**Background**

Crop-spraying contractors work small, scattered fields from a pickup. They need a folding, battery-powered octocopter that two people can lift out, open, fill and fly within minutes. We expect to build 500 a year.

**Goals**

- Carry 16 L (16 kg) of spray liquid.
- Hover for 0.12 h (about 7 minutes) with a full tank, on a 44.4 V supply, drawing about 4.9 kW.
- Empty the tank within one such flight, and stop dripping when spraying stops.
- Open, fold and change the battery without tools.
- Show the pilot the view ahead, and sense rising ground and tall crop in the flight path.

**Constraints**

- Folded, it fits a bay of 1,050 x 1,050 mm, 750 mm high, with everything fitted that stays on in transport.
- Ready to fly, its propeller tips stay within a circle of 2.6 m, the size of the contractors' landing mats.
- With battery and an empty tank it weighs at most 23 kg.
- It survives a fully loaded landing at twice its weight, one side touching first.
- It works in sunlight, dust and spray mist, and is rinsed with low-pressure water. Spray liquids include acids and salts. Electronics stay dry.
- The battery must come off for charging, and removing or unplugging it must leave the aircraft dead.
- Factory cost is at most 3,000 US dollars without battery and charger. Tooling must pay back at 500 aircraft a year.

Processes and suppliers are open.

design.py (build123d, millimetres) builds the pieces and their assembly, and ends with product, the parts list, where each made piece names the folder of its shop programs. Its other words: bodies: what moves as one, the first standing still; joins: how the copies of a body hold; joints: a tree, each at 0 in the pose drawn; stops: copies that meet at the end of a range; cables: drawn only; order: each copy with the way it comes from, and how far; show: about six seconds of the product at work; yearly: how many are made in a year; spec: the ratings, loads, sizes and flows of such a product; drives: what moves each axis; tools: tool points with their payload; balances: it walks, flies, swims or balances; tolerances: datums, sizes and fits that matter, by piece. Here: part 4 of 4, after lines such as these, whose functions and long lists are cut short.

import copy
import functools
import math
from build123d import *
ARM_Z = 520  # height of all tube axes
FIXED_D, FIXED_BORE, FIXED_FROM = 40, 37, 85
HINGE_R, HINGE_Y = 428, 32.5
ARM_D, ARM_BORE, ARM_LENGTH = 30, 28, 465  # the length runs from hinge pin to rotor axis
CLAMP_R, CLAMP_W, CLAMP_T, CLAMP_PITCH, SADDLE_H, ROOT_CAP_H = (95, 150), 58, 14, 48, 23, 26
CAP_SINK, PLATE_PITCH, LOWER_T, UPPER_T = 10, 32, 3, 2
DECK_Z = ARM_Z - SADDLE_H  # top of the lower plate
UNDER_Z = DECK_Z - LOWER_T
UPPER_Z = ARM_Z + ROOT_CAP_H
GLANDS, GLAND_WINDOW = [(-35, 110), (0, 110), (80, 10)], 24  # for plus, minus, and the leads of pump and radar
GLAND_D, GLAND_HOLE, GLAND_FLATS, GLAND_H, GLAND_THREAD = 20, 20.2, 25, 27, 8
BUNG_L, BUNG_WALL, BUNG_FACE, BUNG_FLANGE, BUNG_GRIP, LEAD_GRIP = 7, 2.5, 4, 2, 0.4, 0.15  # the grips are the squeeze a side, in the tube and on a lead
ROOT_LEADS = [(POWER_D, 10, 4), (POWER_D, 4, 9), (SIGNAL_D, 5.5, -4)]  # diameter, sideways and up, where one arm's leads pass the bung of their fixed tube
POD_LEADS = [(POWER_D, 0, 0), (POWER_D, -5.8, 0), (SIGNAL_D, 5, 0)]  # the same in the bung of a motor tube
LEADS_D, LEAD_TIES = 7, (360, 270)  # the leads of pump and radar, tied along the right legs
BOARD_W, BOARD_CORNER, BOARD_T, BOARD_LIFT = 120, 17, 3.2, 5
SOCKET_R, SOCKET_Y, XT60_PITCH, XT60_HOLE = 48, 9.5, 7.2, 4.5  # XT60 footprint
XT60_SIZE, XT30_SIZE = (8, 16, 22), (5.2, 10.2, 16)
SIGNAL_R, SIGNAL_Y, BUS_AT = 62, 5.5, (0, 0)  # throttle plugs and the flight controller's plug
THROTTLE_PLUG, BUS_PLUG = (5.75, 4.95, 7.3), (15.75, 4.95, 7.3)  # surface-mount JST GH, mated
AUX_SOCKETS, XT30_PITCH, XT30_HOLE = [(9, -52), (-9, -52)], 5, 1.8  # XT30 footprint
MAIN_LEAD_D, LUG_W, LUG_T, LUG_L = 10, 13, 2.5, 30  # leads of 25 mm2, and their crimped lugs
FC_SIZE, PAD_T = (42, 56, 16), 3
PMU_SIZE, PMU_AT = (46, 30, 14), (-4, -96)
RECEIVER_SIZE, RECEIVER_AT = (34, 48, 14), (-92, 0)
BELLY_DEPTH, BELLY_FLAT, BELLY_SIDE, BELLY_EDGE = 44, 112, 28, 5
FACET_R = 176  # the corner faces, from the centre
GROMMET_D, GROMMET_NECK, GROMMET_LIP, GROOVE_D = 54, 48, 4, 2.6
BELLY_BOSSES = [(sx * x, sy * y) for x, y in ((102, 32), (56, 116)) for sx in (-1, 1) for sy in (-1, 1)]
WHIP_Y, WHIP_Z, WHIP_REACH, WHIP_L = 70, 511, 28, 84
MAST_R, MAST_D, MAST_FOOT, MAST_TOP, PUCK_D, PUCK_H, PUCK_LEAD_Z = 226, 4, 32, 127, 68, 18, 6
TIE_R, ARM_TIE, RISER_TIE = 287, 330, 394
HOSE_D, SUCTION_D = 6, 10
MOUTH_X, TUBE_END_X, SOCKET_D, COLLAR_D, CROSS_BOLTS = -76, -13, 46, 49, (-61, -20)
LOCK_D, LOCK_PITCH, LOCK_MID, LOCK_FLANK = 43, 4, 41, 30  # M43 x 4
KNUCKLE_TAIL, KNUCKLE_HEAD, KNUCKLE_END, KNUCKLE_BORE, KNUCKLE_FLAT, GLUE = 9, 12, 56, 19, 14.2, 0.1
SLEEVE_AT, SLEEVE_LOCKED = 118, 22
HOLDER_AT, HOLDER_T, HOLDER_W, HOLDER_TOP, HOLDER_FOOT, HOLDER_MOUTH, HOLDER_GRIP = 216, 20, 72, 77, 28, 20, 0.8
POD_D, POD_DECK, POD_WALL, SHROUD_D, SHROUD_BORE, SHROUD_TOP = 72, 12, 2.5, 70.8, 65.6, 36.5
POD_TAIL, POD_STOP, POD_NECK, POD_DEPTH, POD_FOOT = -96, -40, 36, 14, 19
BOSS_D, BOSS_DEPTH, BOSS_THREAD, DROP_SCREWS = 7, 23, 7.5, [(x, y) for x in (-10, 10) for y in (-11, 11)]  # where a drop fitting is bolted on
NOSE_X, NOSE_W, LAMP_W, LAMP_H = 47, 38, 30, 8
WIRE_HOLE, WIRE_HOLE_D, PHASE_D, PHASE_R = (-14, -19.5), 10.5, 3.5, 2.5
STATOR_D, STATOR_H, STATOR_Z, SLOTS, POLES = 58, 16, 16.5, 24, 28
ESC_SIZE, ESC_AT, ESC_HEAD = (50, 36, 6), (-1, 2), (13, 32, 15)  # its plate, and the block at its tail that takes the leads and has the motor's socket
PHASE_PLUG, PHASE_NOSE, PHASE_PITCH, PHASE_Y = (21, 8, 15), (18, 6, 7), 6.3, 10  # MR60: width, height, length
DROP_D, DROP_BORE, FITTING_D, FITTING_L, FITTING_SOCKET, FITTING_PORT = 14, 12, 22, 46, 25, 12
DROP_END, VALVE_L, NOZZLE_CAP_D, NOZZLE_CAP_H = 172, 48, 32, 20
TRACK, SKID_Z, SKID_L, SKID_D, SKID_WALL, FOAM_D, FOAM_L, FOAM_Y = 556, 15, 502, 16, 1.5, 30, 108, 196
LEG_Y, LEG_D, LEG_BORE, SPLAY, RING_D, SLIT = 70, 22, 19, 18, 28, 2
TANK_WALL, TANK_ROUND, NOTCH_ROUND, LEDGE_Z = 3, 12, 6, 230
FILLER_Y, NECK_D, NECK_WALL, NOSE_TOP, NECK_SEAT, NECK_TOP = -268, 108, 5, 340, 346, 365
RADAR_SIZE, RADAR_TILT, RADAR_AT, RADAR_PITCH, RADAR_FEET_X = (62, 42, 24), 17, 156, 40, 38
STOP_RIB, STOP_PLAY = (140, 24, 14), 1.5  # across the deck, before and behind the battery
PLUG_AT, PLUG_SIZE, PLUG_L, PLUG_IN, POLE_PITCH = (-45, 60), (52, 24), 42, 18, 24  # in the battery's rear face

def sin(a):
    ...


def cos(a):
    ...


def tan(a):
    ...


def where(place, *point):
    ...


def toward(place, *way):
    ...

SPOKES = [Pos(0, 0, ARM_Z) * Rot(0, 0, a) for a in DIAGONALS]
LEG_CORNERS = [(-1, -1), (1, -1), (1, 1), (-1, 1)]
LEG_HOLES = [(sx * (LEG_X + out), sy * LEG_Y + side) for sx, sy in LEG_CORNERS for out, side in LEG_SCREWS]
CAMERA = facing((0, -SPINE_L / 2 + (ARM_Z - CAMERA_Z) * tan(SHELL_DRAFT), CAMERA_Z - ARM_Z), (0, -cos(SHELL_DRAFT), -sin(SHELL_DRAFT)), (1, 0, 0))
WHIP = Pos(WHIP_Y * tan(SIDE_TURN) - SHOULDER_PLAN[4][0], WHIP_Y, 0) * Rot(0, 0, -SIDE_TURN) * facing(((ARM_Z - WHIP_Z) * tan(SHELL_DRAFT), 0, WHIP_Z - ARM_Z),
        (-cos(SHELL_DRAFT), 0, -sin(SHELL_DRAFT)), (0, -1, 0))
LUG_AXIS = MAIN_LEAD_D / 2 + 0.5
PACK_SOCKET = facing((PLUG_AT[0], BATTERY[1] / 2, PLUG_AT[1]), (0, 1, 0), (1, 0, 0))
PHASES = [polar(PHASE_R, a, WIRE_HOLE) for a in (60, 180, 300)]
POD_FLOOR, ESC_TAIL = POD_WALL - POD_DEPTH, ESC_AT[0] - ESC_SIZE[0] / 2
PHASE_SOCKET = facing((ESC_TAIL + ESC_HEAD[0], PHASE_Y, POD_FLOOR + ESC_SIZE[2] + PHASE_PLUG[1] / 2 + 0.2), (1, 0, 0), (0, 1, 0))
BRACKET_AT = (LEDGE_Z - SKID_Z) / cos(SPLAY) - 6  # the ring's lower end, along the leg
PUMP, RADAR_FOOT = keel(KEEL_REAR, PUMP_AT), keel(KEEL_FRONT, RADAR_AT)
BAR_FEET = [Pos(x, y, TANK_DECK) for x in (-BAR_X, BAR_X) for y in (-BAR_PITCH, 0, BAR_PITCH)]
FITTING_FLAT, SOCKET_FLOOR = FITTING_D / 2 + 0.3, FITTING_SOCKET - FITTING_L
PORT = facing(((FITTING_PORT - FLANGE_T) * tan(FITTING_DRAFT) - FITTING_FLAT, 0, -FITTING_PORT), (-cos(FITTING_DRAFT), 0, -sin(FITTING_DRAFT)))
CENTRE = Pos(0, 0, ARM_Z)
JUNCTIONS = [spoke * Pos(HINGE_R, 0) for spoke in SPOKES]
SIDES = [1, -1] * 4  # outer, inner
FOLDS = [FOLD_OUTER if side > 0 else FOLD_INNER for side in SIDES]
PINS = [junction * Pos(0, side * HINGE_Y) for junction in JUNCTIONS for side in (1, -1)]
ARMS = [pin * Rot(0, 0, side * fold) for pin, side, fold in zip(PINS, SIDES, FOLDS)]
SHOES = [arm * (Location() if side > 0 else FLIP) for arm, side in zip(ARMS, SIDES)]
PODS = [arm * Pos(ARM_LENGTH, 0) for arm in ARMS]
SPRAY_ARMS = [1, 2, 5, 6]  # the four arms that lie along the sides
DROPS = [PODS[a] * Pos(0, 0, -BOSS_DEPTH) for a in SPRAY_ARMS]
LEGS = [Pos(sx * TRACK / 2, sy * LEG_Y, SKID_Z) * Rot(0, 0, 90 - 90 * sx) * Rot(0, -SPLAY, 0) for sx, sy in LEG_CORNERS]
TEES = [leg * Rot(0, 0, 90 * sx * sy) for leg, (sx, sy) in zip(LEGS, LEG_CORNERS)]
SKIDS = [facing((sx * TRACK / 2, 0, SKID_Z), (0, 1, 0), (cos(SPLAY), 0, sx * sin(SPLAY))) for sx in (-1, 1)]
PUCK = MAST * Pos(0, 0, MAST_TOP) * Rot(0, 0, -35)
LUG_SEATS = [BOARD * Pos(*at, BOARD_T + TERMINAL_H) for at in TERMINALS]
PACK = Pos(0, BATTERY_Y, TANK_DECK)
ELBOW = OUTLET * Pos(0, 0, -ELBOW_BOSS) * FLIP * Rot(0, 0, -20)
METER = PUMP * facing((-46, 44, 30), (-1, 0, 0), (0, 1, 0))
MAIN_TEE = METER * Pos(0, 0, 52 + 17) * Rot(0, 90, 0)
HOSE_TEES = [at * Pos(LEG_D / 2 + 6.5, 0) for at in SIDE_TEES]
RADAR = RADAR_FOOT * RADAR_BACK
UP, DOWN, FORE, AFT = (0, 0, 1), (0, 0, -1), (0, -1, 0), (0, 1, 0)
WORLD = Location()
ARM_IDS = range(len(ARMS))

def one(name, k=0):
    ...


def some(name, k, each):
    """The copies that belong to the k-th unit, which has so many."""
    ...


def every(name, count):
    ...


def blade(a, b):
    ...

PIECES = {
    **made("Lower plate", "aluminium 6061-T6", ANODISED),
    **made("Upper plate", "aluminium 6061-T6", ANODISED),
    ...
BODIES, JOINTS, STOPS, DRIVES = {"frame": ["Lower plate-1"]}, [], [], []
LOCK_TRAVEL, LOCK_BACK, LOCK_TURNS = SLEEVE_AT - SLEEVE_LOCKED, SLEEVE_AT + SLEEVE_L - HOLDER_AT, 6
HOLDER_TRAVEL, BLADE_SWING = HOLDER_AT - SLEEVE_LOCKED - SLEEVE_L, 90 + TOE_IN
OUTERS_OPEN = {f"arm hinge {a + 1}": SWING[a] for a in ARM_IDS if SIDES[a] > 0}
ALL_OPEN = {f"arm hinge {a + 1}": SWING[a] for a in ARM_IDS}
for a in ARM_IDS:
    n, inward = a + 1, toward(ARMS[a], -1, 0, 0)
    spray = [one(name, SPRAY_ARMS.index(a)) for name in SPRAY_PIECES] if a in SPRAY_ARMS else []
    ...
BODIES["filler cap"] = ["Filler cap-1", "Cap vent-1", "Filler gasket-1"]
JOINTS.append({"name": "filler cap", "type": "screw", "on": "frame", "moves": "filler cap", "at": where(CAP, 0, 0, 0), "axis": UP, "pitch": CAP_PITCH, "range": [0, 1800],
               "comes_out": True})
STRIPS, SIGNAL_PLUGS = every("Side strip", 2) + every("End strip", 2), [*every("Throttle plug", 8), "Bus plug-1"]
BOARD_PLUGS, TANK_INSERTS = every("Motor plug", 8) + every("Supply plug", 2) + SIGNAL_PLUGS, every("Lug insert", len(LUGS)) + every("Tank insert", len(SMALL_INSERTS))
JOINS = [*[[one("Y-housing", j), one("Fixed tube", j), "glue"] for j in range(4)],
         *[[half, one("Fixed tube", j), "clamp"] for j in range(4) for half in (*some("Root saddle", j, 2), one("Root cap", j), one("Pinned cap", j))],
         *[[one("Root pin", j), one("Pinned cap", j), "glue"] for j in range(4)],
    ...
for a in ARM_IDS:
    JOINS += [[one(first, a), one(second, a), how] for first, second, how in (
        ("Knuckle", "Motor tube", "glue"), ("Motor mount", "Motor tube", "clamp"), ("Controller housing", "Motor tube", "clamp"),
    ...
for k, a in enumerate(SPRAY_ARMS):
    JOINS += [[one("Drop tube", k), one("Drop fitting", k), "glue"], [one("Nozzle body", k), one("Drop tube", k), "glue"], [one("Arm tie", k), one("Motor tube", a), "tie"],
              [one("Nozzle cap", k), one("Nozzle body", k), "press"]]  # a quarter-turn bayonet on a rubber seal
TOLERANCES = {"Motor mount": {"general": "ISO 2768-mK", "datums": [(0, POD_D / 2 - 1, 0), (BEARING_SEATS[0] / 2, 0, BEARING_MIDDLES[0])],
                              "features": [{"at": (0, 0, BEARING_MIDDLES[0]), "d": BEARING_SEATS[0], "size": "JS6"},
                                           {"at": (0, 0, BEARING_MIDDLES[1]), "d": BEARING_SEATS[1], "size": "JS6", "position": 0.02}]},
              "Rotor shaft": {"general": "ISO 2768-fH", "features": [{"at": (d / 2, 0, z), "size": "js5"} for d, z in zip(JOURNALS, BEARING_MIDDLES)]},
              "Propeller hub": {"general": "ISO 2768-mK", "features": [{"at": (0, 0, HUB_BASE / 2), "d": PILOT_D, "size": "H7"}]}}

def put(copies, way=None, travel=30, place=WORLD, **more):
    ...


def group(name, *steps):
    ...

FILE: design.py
def arm_steps(a):
    n, arm, inward = a + 1, ARMS[a], (-1, 0, 0)
    outer, inner = some("Bearing outer ring", a, 2), some("Bearing inner ring", a, 2)
    return [group(f"rotor {n}", put(one("Rotor bell", a)), put(one("Rotor shaft", a), UP, 40), put(one("Motor rotor", a), DOWN),
                  put([outer[1], inner[1]], DOWN, 40)),
            group(f"motor {n}", put(one("Motor mount", a)), put([outer[0], inner[0]], DOWN), put(one("Preload spring", a), UP),
                  put([one("Motor stator", a), one("Motor windings", a)], UP), put(one("Lead potting", a), in_place="poured"),
                  put(f"@rotor {n}", UP, 40), put(one("Shaft washer", a), DOWN), put(one("Shaft circlip", a), DOWN)),
            # The phase plug hangs on the motor's leads. Their loop lets a finger push it home, or pull it, while the pod's halves stand 35 mm apart.
            group(f"controller {n}", put(one("Controller housing", a)), put([one("Speed controller", a), one("Pod lamp", a)], UP), put(some("Pod shim", a, 2), UP),
                  put(one("Pod seal", a), UP), put(one("Phase plug", a), path=[toward(arm, PHASE_NOSE[2] + 1, 0, 0), (0, 0, 30)])),
            # A propeller's two blades are paired to 0.1 g, and trimmed at the tips until it balances on a mandrel to ISO 21940 G6.3.
            *[group(f"blade {n}{letter}", put(blade(a, b)), put(one("Blade bush", 2 * a + b), UP)) for b, letter in enumerate("ab")],
            group(f"arm {n}", put(one("Motor tube", a)), put(one("Knuckle", a), inward, 60, arm), put(one("Hinge bush", 2 * a), UP), put(one("Hinge bush", 2 * a + 1), DOWN),
                  put(one("Hinge shoe", a), AFT, 30, SHOES[a]),
                  put(one("Shoe screw", a), AFT, 20, SHOES[a]),
                  put(one("Lock sleeve", a), (1, 0, 0), ARM_LENGTH - SLEEVE_AT, arm), put(one("Pod bung", a), (1, 0, 0), 20, arm),
                  put(f"@motor {n}", UP), put(f"@controller {n}", DOWN),
                  put(some("Pod clamp screw", a, 4), UP), put(some("Pod screw", a, 2), DOWN), put(one("Propeller hub", a), UP), put(some("Hub screw", a, 4), UP),
                  put(some("Blade washer", a, 2), UP), *[put(f"@blade {n}{letter}", UP) for letter in ("ab", "ba")[a % 2]],
                  put(some("Disc spring", a, 2), UP), put(one("Hub bar", a), UP), put(some("Blade pin", a, 2), UP), put(some("Bar screw", a, 2), UP),
                  put(one("Blade holder", a), path=[toward(arm, -55, 0, 0), (0, 0, 60)], aside={one("Lock sleeve", a): toward(arm, -30, 0, 0)}))]


def gear_steps(s, legs):
    """One skid with its two legs."""
    sleeves, skid = some("Skid sleeve", s, 3), SKIDS[s]
    return group(f"gear {s + 1}", put(one("Skid", s)), put(sleeves[0], AFT, SKID_L), put(one("Skid tee", legs[0]), FORE, SKID_L / 2),
                 put(one("Skid tee", legs[1]), AFT, SKID_L / 2),
                 put([one("Skid bolt", k) for k in legs], (1, 0, 0), 40, LEGS[legs[0]]), put([one("Skid nut", k) for k in legs], (-1, 0, 0), 20, LEGS[legs[0]]),
                 put(sleeves[1], DOWN, 130, skid), put(sleeves[2], UP, 130, skid), put(one("Skid plug", 2 * s), DOWN, 20, skid),
                 put(one("Skid plug", 2 * s + 1), UP, 20, skid),
                 put([one("Leg", k) for k in legs], UP, 40, LEGS[legs[0]]), *[put(one("Leg clamp screw", 16 + k), FORE, 20, TEES[k]) for k in legs])


def leg_screws(legs):
    return [put(some("Leg clamp screw", k, 2) + some("Leg clamp screw", 4 + k, 2), FORE, 20, LEGS[k]) for k in legs]


LEFT, RIGHT, FITTED_AT = (0, 3), (1, 2), 75
# Each pair of saddles lies on a 40 mm mandrel while its screws are tightened.
ORDER = [put("Lower plate-1"), put(every("Plate bush", len(GLANDS)), UP), put(every("Root saddle", 8), UP), put(every("Saddle screw", 16), DOWN),
         group("board", put("Distribution board-1"), put(BOARD_PLUGS, UP), put(every("Power terminal", 2), UP)),
         put(every("Board spacer", 5), UP), put("@board", UP), put(every("Board screw", 5), UP), put(every("Board nut", 5), DOWN),
         put(["Power module-1", "Receiver-1"], UP),
         group("belly", put("Belly-1"), put(["Camera-1", *every("Camera lamp", 2)], UP, 20, CAMERA), put(every("Camera screw", 2), DOWN, 20, CAMERA),
               put(every("Cable gland", len(GLANDS)), DOWN), put(every("Gland nut", len(GLANDS)), UP, 50), put(every("Well seal", 4), UP, 40)),
         put("@belly", DOWN, 130), put(every("Belly screw", len(BELLY_BOSSES)), UP), put("Whip antenna-1", UP, 20, WHIP), put("Antenna nut-1", DOWN, 15, WHIP),
         *[put(one("Leg socket", k), DOWN, 60, LEGS[k]) for k in range(4)], put(every("Socket screw", len(LEG_HOLES)), UP)]
for j, spoke in enumerate(SPOKES):
    mast = [put("Mast clamp-1", (-1, 0, 0), MAST_R, spoke), put("Mast screw-1", UP), put("Mast nut-1", DOWN)] if j == 1 else []
    ORDER += [group(f"spoke {j + 1}", put(one("Fixed tube", j)), put(one("Y-housing", j), (1, 0, 0), 80, spoke), put(some("Cross sleeve", j, 2), UP, 50),
                    put(one("Junction plate", 2 * j), UP), put(some("Cross bolt", j, 2), UP, 70), put(one("Junction plate", 2 * j + 1), DOWN),
                    put(some("Cross nut", j, 2), DOWN), *mast, put(one("Grommet", j), (-1, 0, 0), 110, spoke)),
              put(f"@spoke {j + 1}", UP, 50), group(f"pinned cap {j + 1}", put(one("Pinned cap", j)), put(one("Root pin", j), UP)), put(f"@pinned cap {j + 1}", UP)]
ORDER += [put(every("Root cap", 4), UP), put(every("Clamp bolt", 16), UP, 40),
          group("filler cap", put("Filler cap-1"), put("Filler gasket-1", DOWN), put("Cap vent-1", UP)),
          group("outlet", put("Outlet cap-1"), put("Strainer-1", UP), put("Outlet gasket-1", UP, 45), put("Outlet elbow-1", DOWN)),
          group("radar", put("Radar bracket-1"), put("Obstacle radar-1", DOWN, 20, RADAR), put(every("Radar screw", 2), UP, 10, RADAR)),
          gear_steps(0, LEFT), gear_steps(1, RIGHT),
          group("tank", put(["Tank-1", *TANK_INSERTS]),  # the inserts are moulded in
                put("Filler neck-1", UP), put("Outlet neck-1", DOWN),
                put("@outlet", DOWN, 60), put("Pump-1", UP, 30, PUMP), put(every("Pump washer", 4), UP, 60, PUMP), put(every("Pump screw", 4), UP, 60, PUMP),
                put("Flow meter-1", UP, 30, METER), put("Stem tee-1", UP, 30, METER),
                put("@radar", UP, 30, RADAR_FOOT), put(every("Bracket screw", 2), UP, 30, RADAR_FOOT), put(every("Bar spacer", len(BAR_FEET)), UP),
                put(every("Strap bar", 2), UP), put(every("Strap bar screw", len(BAR_FEET)), UP),
                put(every("Tank bracket", 4), UP), put(every("Tank screw", 4), UP), put("@filler cap", UP), put("@gear 1", DOWN, 280, LEGS[0])),
          put("@tank", DOWN, 60, LEGS[0]), put("@gear 2", DOWN, 280, LEGS[1]), *leg_screws(LEFT + RIGHT)]
# Each arm goes half open into its fork and is bolted at once. Its leads are drawn through bare; in the open bay they get their bung, and then their plugs.
for a in sorted(ARM_IDS, key=SIDES.__getitem__):
    swung = {"at": where(PINS[a], 0, 0, 0), "axis": (0, 0, -SIDES[a]), "angle": FOLDS[a] - FITTED_AT}
    ORDER += [*arm_steps(a), put(f"@arm {a + 1}", (0, SIDES[a], 0), 45, PINS[a], turn=swung), put(one("Hinge bolt", a), UP, 70), put(one("Hinge nut", a), DOWN)]
ORDER += [*[put(one("Root bung", j), path=[toward(spoke, -BUNG_L - 1, 0, 0), (0, 0, 50)]) for j, spoke in enumerate(SPOKES)],
          put(every("Cable lug", 2), UP), put(every("Terminal screw", 2), UP),  # the battery leads come down through their glands, and then get their plug
          put(every("Drop fitting", 4), DOWN), put(every("Drop washer", 16), DOWN, 60), put(every("Drop screw", 16), DOWN, 60),
          *[put([one("Hose fitting", k), one("Fitting collar", k)], UP, 20, drop * PORT) for k, drop in enumerate(DROPS)],
          put(every("Drop tube", 4), DOWN, 40), put(every("Nozzle body", 4), DOWN), put(every("Nozzle cap", 4), DOWN),
          *[put([one("Hose tee", k), *some("Tee collar", k, 3)], (1, 0, 0), 30, at) for k, at in enumerate(HOSE_TEES)],
          put(every("Leg tie", 2) + every("Lead tie", 4) + every("Riser tie", 2) + every("Hose tie", 4) + every("Arm tie", 4), in_place="tied"),
          put("Mast-1", UP), put("Satellite antenna-1", UP),
          put("Upper plate-1", UP), put(every("Plate screw", 16), UP), put("Damping pad-1", UP), put("Flight controller-1", UP),  # when all leads are plugged in
          group("canopy", put("Canopy-1"), put(STRIPS, DOWN)), put("@canopy", UP, 70),
          *[put(some("Canopy screw", k, 2), path=[(0, 0, -110), (sx * 140, 0, 0)]) for k, sx in enumerate((-1, 1))],
          put("Battery-1", path=[(0, 0, STOP_RIB[2] + 2), (0, 330, 0)]), put(every("Battery strap", 2), in_place="tied"), put("Battery plug-1", AFT, 40)]


# Electrics
#   44.4 V, 110 A in a full hover and 395 A for seconds: 480 A battery with its protection board, latched 400 A anti-spark plug, two 25 mm2 leads
#   through glands to lugs on two press-fit terminals, and the coated distribution board, laid out for 400 A.
#   Pulling the plug cuts everything; the motors are disarmed by radio.
#     Motors 1 to 8, 49 A each at peak torque: 60 A XT60, a red and a black 3.6 mm lead, 80 A controller in the pod, three phase leads on a 60 A MR60;
#     the controller also feeds the pod's lamp.
#     Pump, 1.5 A: 5 A fuse, XT30, one 4 mm pair. Power module, 0.7 A: 5 A fuse, XT30, one 3 mm pair.
#   12 V from the power module: obstacle radar, and flight controller, which feeds receiver and satellite antenna. The receiver feeds the camera and its lamps.
#   Each of these cables also carries the data. The pump takes its throttle from the flight controller, and feeds and reads the flow meter.
#   Throttle: flight controller, 5 mm bus cable, distribution board, one 2 mm pair to each controller, all on keyed locking plugs.
#   The motors have no brakes and no encoders.
def cable(d, finish, *legs):
    """Each leg is a body, a place, and points (x, y, z, way) seen from that place."""
    return {"d": d, "finish": finish, "through": [[body, where(place, *point[:3]), toward(place, *Vector(point[3]).normalized())] for body, place,
                                                  *points in legs for point in points]}


X, BACK = (1, 0, 0), (-1, 0, 0)
PLUS, MINUS, SIGNAL, HOSE = "red rubber", "black rubber", "grey rubber", "#f2f2f2 plastic"
PLUG_TOP, HEADER_TOP = DECK_Z + BOARD_LIFT + BOARD_T + XT60_SIZE[2] - ARM_Z, DECK_Z + BOARD_LIFT + BOARD_T + THROTTLE_PLUG[2] - ARM_Z
LEAD_Y, LEAD_ZS = 6, (0, 3.8, -3.2)


def arm_lead(a, k, finish, start):
    """From the board through the bung and the fixed tube, round the hinge bolt inside the knuckle, and along the motor tube through its bung."""
    s, j, body = SIDES[a], a // 2, f"arm {a + 1}"
    (d, root_y, root_z), end_y, z = ROOT_LEADS[k], s * POD_LEADS[k][1], LEAD_ZS[k]
    r = (HINGE_Y - LEAD_Y + LEAD_Y * cos(FOLDS[a] - 90) * tan(FOLDS[a] - 90)) / (1 - cos(FOLDS[a]))
    entry = (LEAD_Y - r) * sin(FOLDS[a])
    return cable(d, finish, ("frame", SPOKES[j], *start, *[(x, s * root_y, root_z, X) for x in (FIXED_FROM - BUNG_FLANGE, FIXED_FROM + BUNG_L)],
                             (2 * FIXED_FROM, s * LEAD_Y, z, X)),
                 ("frame", JUNCTIONS[j], (MOUTH_X, s * LEAD_Y, z, X), (min(entry, TUBE_END_X), s * LEAD_Y, z, X),
                  (entry + r * sin(65), s * (LEAD_Y + r - r * cos(65)), z, (cos(65), s * sin(65), 0))),
                 (body, ARMS[a], (0, -s * LEAD_Y, z, X), (2 * KNUCKLE_END, -s * LEAD_Y, z, X)), (body, PODS[a], (POD_TAIL, end_y, 0, X), (ESC_TAIL, end_y, 0, X)))


def phase_lead(a, k):
    """Down through the potting, and in a service loop over the controller to the plug. The middle lead passes under the other two."""
    (x, y), deck = PHASES[k], POD_DECK - POD_WALL
    end_x, end_y, end_z = where(PHASE_SOCKET, (k - 1) * PHASE_PITCH, 0, PHASE_PLUG[2])
    low, r = end_z - PHASE_D * (k == 1), (end_y - y) / 2
    return cable(PHASE_D, MINUS, (f"arm {a + 1}", PODS[a], (x, y, STATOR_Z - 3, DOWN), (x, y, deck, DOWN), (x + deck - low, y, low, X), (end_x, y, low, X),
                                  (end_x + r, y + r, end_z, AFT), (end_x, end_y, end_z, BACK)))


CABLES = []
for a in ARM_IDS:
    s = SIDES[a]
    for finish, y in ((PLUS, s * SOCKET_Y + XT60_PITCH / 2), (MINUS, s * SOCKET_Y - XT60_PITCH / 2)):
        CABLES.append(arm_lead(a, int(abs(y) < SOCKET_Y), finish, [(SOCKET_R, y, PLUG_TOP, UP), (SOCKET_R + 11, y, PLUG_TOP + 11, X)]))
    CABLES.append(arm_lead(a, 2, SIGNAL, [(SIGNAL_R, s * SIGNAL_Y, HEADER_TOP, UP), (SIGNAL_R + 7, s * SIGNAL_Y, HEADER_TOP + 7, X)]))
    CABLES += [phase_lead(a, k) for k in range(3)]
    CABLES.append(cable(1.6, SIGNAL, (f"arm {a + 1}", PODS[a], (ESC_TAIL + ESC_SIZE[0], 0, -7, X), (NOSE_X - 8, 0, -4, X))))

BOARD_TOP, FC_Z = DECK_Z + BOARD_LIFT + BOARD_T, UPPER_Z + UPPER_T + PAD_T + FC_SIZE[2] / 2
FC_X, GLAND_Z = FC_SIZE[0] / 2 - 2, ARM_Z - BELLY_DEPTH - GLAND_H
frame = ("frame", WORLD)
LEAD_BEND = 3 * MAIN_LEAD_D + 1
LEAD_LOOPS = [[(-88, 210, 358, BACK), (-119, 179, 362, (0, -1, 0.3)), (-108, 133, 394, (0.5, -0.7, 0.6)), (-66, 110, GLAND_Z - LEAD_BEND, (1, -0.1, 0.1))],
              [(-83, 226, 354, BACK), (-133, 176, 354, (0, -1, 0.2)), (-120, 118, 380, (0.55, -0.7, 0.5)), (-72, 96, 402, (1, 0, 0.2)), (-28, 104, 416, (1, 0.25, 0.4))]]

for out, (finish, at, loop, seat) in enumerate(zip((PLUS, MINUS), GLANDS, LEAD_LOOPS, LUG_SEATS)):  # each hangs in a slack loop, so that the plug can be pulled
    CABLES.append(cable(MAIN_LEAD_D, finish, ("frame", PACK * PACK_SOCKET, *[((out - 0.5) * POLE_PITCH, 0, z, UP) for z in (-PLUG_IN - 1, PLUG_L)]),
                        (*frame, *loop, (*at, GLAND_Z, UP), (*at, UNDER_Z - 8, UP)), ("frame", seat, (0, LUG_L, LUG_AXIS, FORE))))
SUPPLY_TOP = BOARD_TOP + XT30_SIZE[2]
PMU_X, PMU_Z, RECEIVER_X = PMU_SIZE[0] / 2 - 2, DECK_Z + PMU_SIZE[2] / 2, RECEIVER_AT[0] + RECEIVER_SIZE[0] / 2 - 2
PMU_LEFT, PMU_RIGHT = PMU_AT[0] - PMU_X, PMU_AT[0] + PMU_X


def down_the_leg(k, lane, side):
    """From the third gland, where it lies off centre by lane, along the inner side of a right leg."""
    sy, x, y = LEG_CORNERS[k][1], GLANDS[2][0] + lane[0], GLANDS[2][1] + lane[1]
    return [(*frame, (x, y, DECK_Z + 4, DOWN), (x, y, GLAND_Z, DOWN), (112 + lane[0], sy * 30 + lane[1], 412, (1, sy * 0.6, -0.7))),
            ("frame", LEGS[k], *[(side, -sy * (LEG_D + LEADS_D) / 2, z, DOWN) for z in LEAD_TIES], (side - 12, -sy * (RING_D / 2 + 4), BRACKET_AT - 34, DOWN))]


CABLES += [
    cable(3, MINUS, (*frame, (*AUX_SOCKETS[1], SUPPLY_TOP, UP), (-18, -62, SUPPLY_TOP + 12, (-1, -1, 0)), (-37, -77, PMU_Z + 12, (-0.3, -1, -1)),
                     (PMU_LEFT, PMU_AT[1] + 5.5, PMU_Z, X))),
    cable(3, SIGNAL, (*frame, (PMU_RIGHT, PMU_AT[1] + 5.5, PMU_Z, X), (36, -78, PMU_Z + 14, (0, 0.7, 1)), (34, -50, UPPER_Z, (0, 0.7, 1)),
                      (35, -28, FC_Z - 1, (-0.3, 1, 0.2)), (FC_X, -16.5, FC_Z, BACK))),
    cable(5, SIGNAL, (*frame, (-FC_X, -16.5, FC_Z, BACK), (-42, -28, FC_Z - 4, (-0.2, -0.6, -1)), (-30, -30, UPPER_Z - 6, (1, 0.8, -0.2)),
                      (-10, -10, UPPER_Z - 8, (1, 1, -0.5)), (*BUS_AT, BOARD_TOP + BUS_PLUG[2], DOWN))),
    cable(2.5, SIGNAL, (*frame, (RECEIVER_X, 11, DECK_Z + 7, X), (-62, 16, DECK_Z + 22, (0.3, 0.3, 1)), (-52, 36, UPPER_Z, (0.3, 0.2, 1)), (-38, 26, FC_Z, (0.6, -1, 0)),
                        (-FC_X, 16.5, FC_Z, X))),
    cable(1.8, MINUS, (*frame, (RECEIVER_X - RECEIVER_SIZE[0] + 4, 0, DECK_Z + 7, BACK), (-116, 8, DECK_Z + 10, AFT), (-117, 44, WHIP_Z, (-0.2, 1, 0))),
          ("frame", CENTRE * WHIP, (0, 0, -10, UP))),
    cable(3, MINUS, (*frame, (RECEIVER_X, -11, DECK_Z + 7, X), (-66, -26, DECK_Z + 4, FORE), (-55, -54, DECK_Z + 3, (1, -1, 0)), (-35, -78, DECK_Z + 3, (0.2, -1, 0)),
                     (-33, -108, DECK_Z + 5, (0.3, -1, 0)), (-14, -119, PMU_Z + 4, X)), ("frame", CENTRE * CAMERA, (0, 4, -8, UP), (0, 4, 6, UP))),
    cable(GROOVE_D, MINUS, (*frame, (FC_X, -5.5, FC_Z, X), (60, -44, FC_Z - 2, (1, -1, 0))),
          ("frame", SPOKES[1], *[(r, 0, ROOT_CAP_H + UPPER_T + GROOVE_D / 2 + 0.2, X) for r in (CLAMP_R[0], CLAMP_R[1] + CLAMP_T / 2)],
           (FACET_R - 6, 0, (FIXED_D + GROOVE_D) / 2, X),
           (FACET_R + 10, 0, (FIXED_D + GROOVE_D) / 2, X), (MAST_R, -14, 30, (1, -0.4, 0.5)), (MAST_R + 38, -26, 100, (0.2, -0.1, 1))),
          ("frame", PUCK, (PUCK_D / 2 + 3, 0, PUCK_LEAD_Z, BACK))),
    cable(4, MINUS, (*frame, (*AUX_SOCKETS[0], SUPPLY_TOP, UP), (18, -36, SUPPLY_TOP + 13, (0.4, 1, 0)), (42, 0, DECK_Z + 34, (1, 0.5, 0))),
          *down_the_leg(2, (-0.5, 2.4), -1.3), (*frame, (180, 100, 170, (-1, 0.8, -0.3)), (70, 215, 160, (-1, 0.4, 0.1))), ("frame", PUMP, (0, -52, 29, AFT))),
    cable(2.5, SIGNAL, (*frame, (FC_X, 16.5, FC_Z, X), (42, 32, FC_Z - 4, (0.6, 0.3, -1)), (52, 33, UPPER_Z - 4, (1, -0.6, -0.8)), (74, 16, DECK_Z + 28, (0.8, -0.5, -1))),
          *down_the_leg(2, (3, 0), 2), (*frame, (183, 101, 167, (-1, 0.8, -0.3)), (72, 218, 157, (-1, 0.4, 0.1))), ("frame", PUMP, (7, -52, 29, AFT))),
    cable(2.5, SIGNAL, ("frame", METER, (0, 13, 26, AFT)), ("frame", PUMP, (-62, 0, 58, (0.3, -1, -0.2)), (-34, -68, 34, (1, -0.6, 0)), (-8, -52, 29, AFT))),
    cable(3, MINUS, (*frame, (PMU_RIGHT, PMU_AT[1] - 5.5, PMU_Z, X), (38, -88, PMU_Z + 10, (0.1, 1, 0.8)), (40, -66, PMU_Z + 30, (0.3, 1, 0.2)),
                     (64, -22, DECK_Z + 36, (0.6, 1, -0.1))),
          *down_the_leg(1, (-0.5, -2.4), 0), (*frame, (170, -110, 165, (-1, -0.8, -0.2))),
          ("frame", RADAR, (RADAR_SIZE[0] / 2 + 25, 26, -10, BACK), (RADAR_SIZE[0] / 2 - 0.5, 26, -10, BACK))),
]

# Hoses: sump, pump, meter and stem tee; a tee on each front leg; then up to a fixed tube, in a slack loop under the hinge, and along the motor tube to the drop fitting.
CABLES.append(cable(SUCTION_D, HOSE, ("frame", ELBOW, (12, 0, 17, X), (32, 0, 17, X)), (*frame, (102, 70, 95, (0.1, 1, 0.45))),
                    ("frame", PUMP, (52, 44, 30, BACK), (34, 44, 30, BACK))))
CABLES += [cable(HOSE_D, HOSE, ("frame", MAIN_TEE, (0, 0, 6, UP), (0, 0, 22, UP)), (*frame, (-190, 10, 120, (-0.6, -1, 0.1))),
                 ("frame", HOSE_TEES[0], (0, 0, -26, UP), (0, 0, -6, UP))),
           cable(HOSE_D, HOSE, ("frame", MAIN_TEE, (0, 0, -6, DOWN), (0, 0, -22, DOWN)),
                 (*frame, (-70, 175, 100, (1, 0, -0.3)), (90, 140, 92, (1, -0.6, 0)), (190, 10, 120, (0.6, -1, 0.1))),
                 ("frame", HOSE_TEES[1], (0, 0, -26, UP), (0, 0, -6, UP)))]
for a in SPRAY_ARMS:
    s, j, k, body = SIDES[a], a // 2, int(a in (2, 5)), f"arm {a + 1}"
    sx, front = LEG_CORNERS[k][0], j < 2
    tee = [(0, 0, 6, UP), (0, 0, 60, UP)] if front else [(6, 0, 0, X), (24, 0, 0, X)]
    riser = ("frame", LEGS[j], *[((LEG_D + HOSE_D) / 2 + 0.2, 0, RISER_TIE + z, UP) for z in (-8, 8)])
    rise = [(*frame, (sx * 190, -80, 380, (-0.2 * sx, -0.7, 1)))] if front else [(*frame, (sx * 218, 40, 262, (-0.25 * sx, 0.6, 1))), riser]
    under = FIXED_D / 2 + HOSE_D / 2 + 0.2
    CABLES.append(cable(HOSE_D, HOSE, ("frame", HOSE_TEES[k], *tee), *rise, ("frame", SPOKES[j], (TIE_R - 8, 0, -under, X), (TIE_R + 8, 0, -under, X)),
                        ("frame", JUNCTIONS[j], (-70, -s * 8, -48, (1, 0, -0.5)), (-5, s * 45, -88, (0.2, s, -0.2))),
                        (body, ARMS[a], (140, 0, -62, (1, 0, 0.35)), (HOLDER_AT + 30, 0, -36, (1, 0, 0.15)), (ARM_TIE, 0, -ARM_D / 2 - HOSE_D / 2 - 0.2, X)),
                        (body, PODS[a], (-50, 0, -BOSS_DEPTH - FITTING_PORT, X), (-FITTING_FLAT - 6, 0, -BOSS_DEPTH - FITTING_PORT, X))))
FLOWS = [{"of": "water", "bar": 0, "in": (0, FILLER_Y, NECK_TOP - 5), "out": where(ELBOW, 24, 0, 17), "bore": 6},
         {"of": "water", "bar": 3, "in": where(DROPS[0], -FITTING_FLAT - 14, 0, -FITTING_PORT), "out": where(DROPS[0], 0, 0, -DROP_END - VALVE_L - NOZZLE_CAP_H), "bore": 1}]


def all_arms(joint, value):
    return {joint.format(a + 1): value for a in ARM_IDS}


product = {
    "name": "Agricultural spraying octocopter drone, 16 L, folding",
    "yearly": 500,
    "pieces": PIECES,
    "bodies": BODIES,
    "joins": JOINS,
    "joints": JOINTS,
    "stops": STOPS,
    "drives": DRIVES,
    "tools": [{"on": "Tank-1", "at": (0, -10, LEDGE_Z), "payload_kg": 16}],
    "balances": True,
    "cables": CABLES,
    "tolerances": TOLERANCES,
    "order": ORDER,
    "show": [{"move": OUTERS_OPEN, "seconds": 1}, {"move": ALL_OPEN, "seconds": 1},
             {"move": all_arms("lock sleeve {}.slide", LOCK_TRAVEL - LOCK_TURNS * LOCK_PITCH), "seconds": 0.3},
             {"move": {**all_arms("lock sleeve {}.slide", LOCK_TRAVEL), **all_arms("lock sleeve {}.turn", LOCK_TURNS * 360)}, "seconds": 0.8},
             {"move": all_arms("blade holder {}", HOLDER_TRAVEL), "seconds": 0.5},
             {"move": {**all_arms("blade pivot {}a", BLADE_SWING), **all_arms("blade pivot {}b", BLADE_SWING)}, "seconds": 0.8},
             {"move": all_arms("rotor {}", 1800), "seconds": 2.5, "steady": True}],
    "spec": {"size": (900, 900, None), "grams": 20000, "volts": 44.4, "watts": 4900, "run_hours": 0.12, "flows": FLOWS},
}
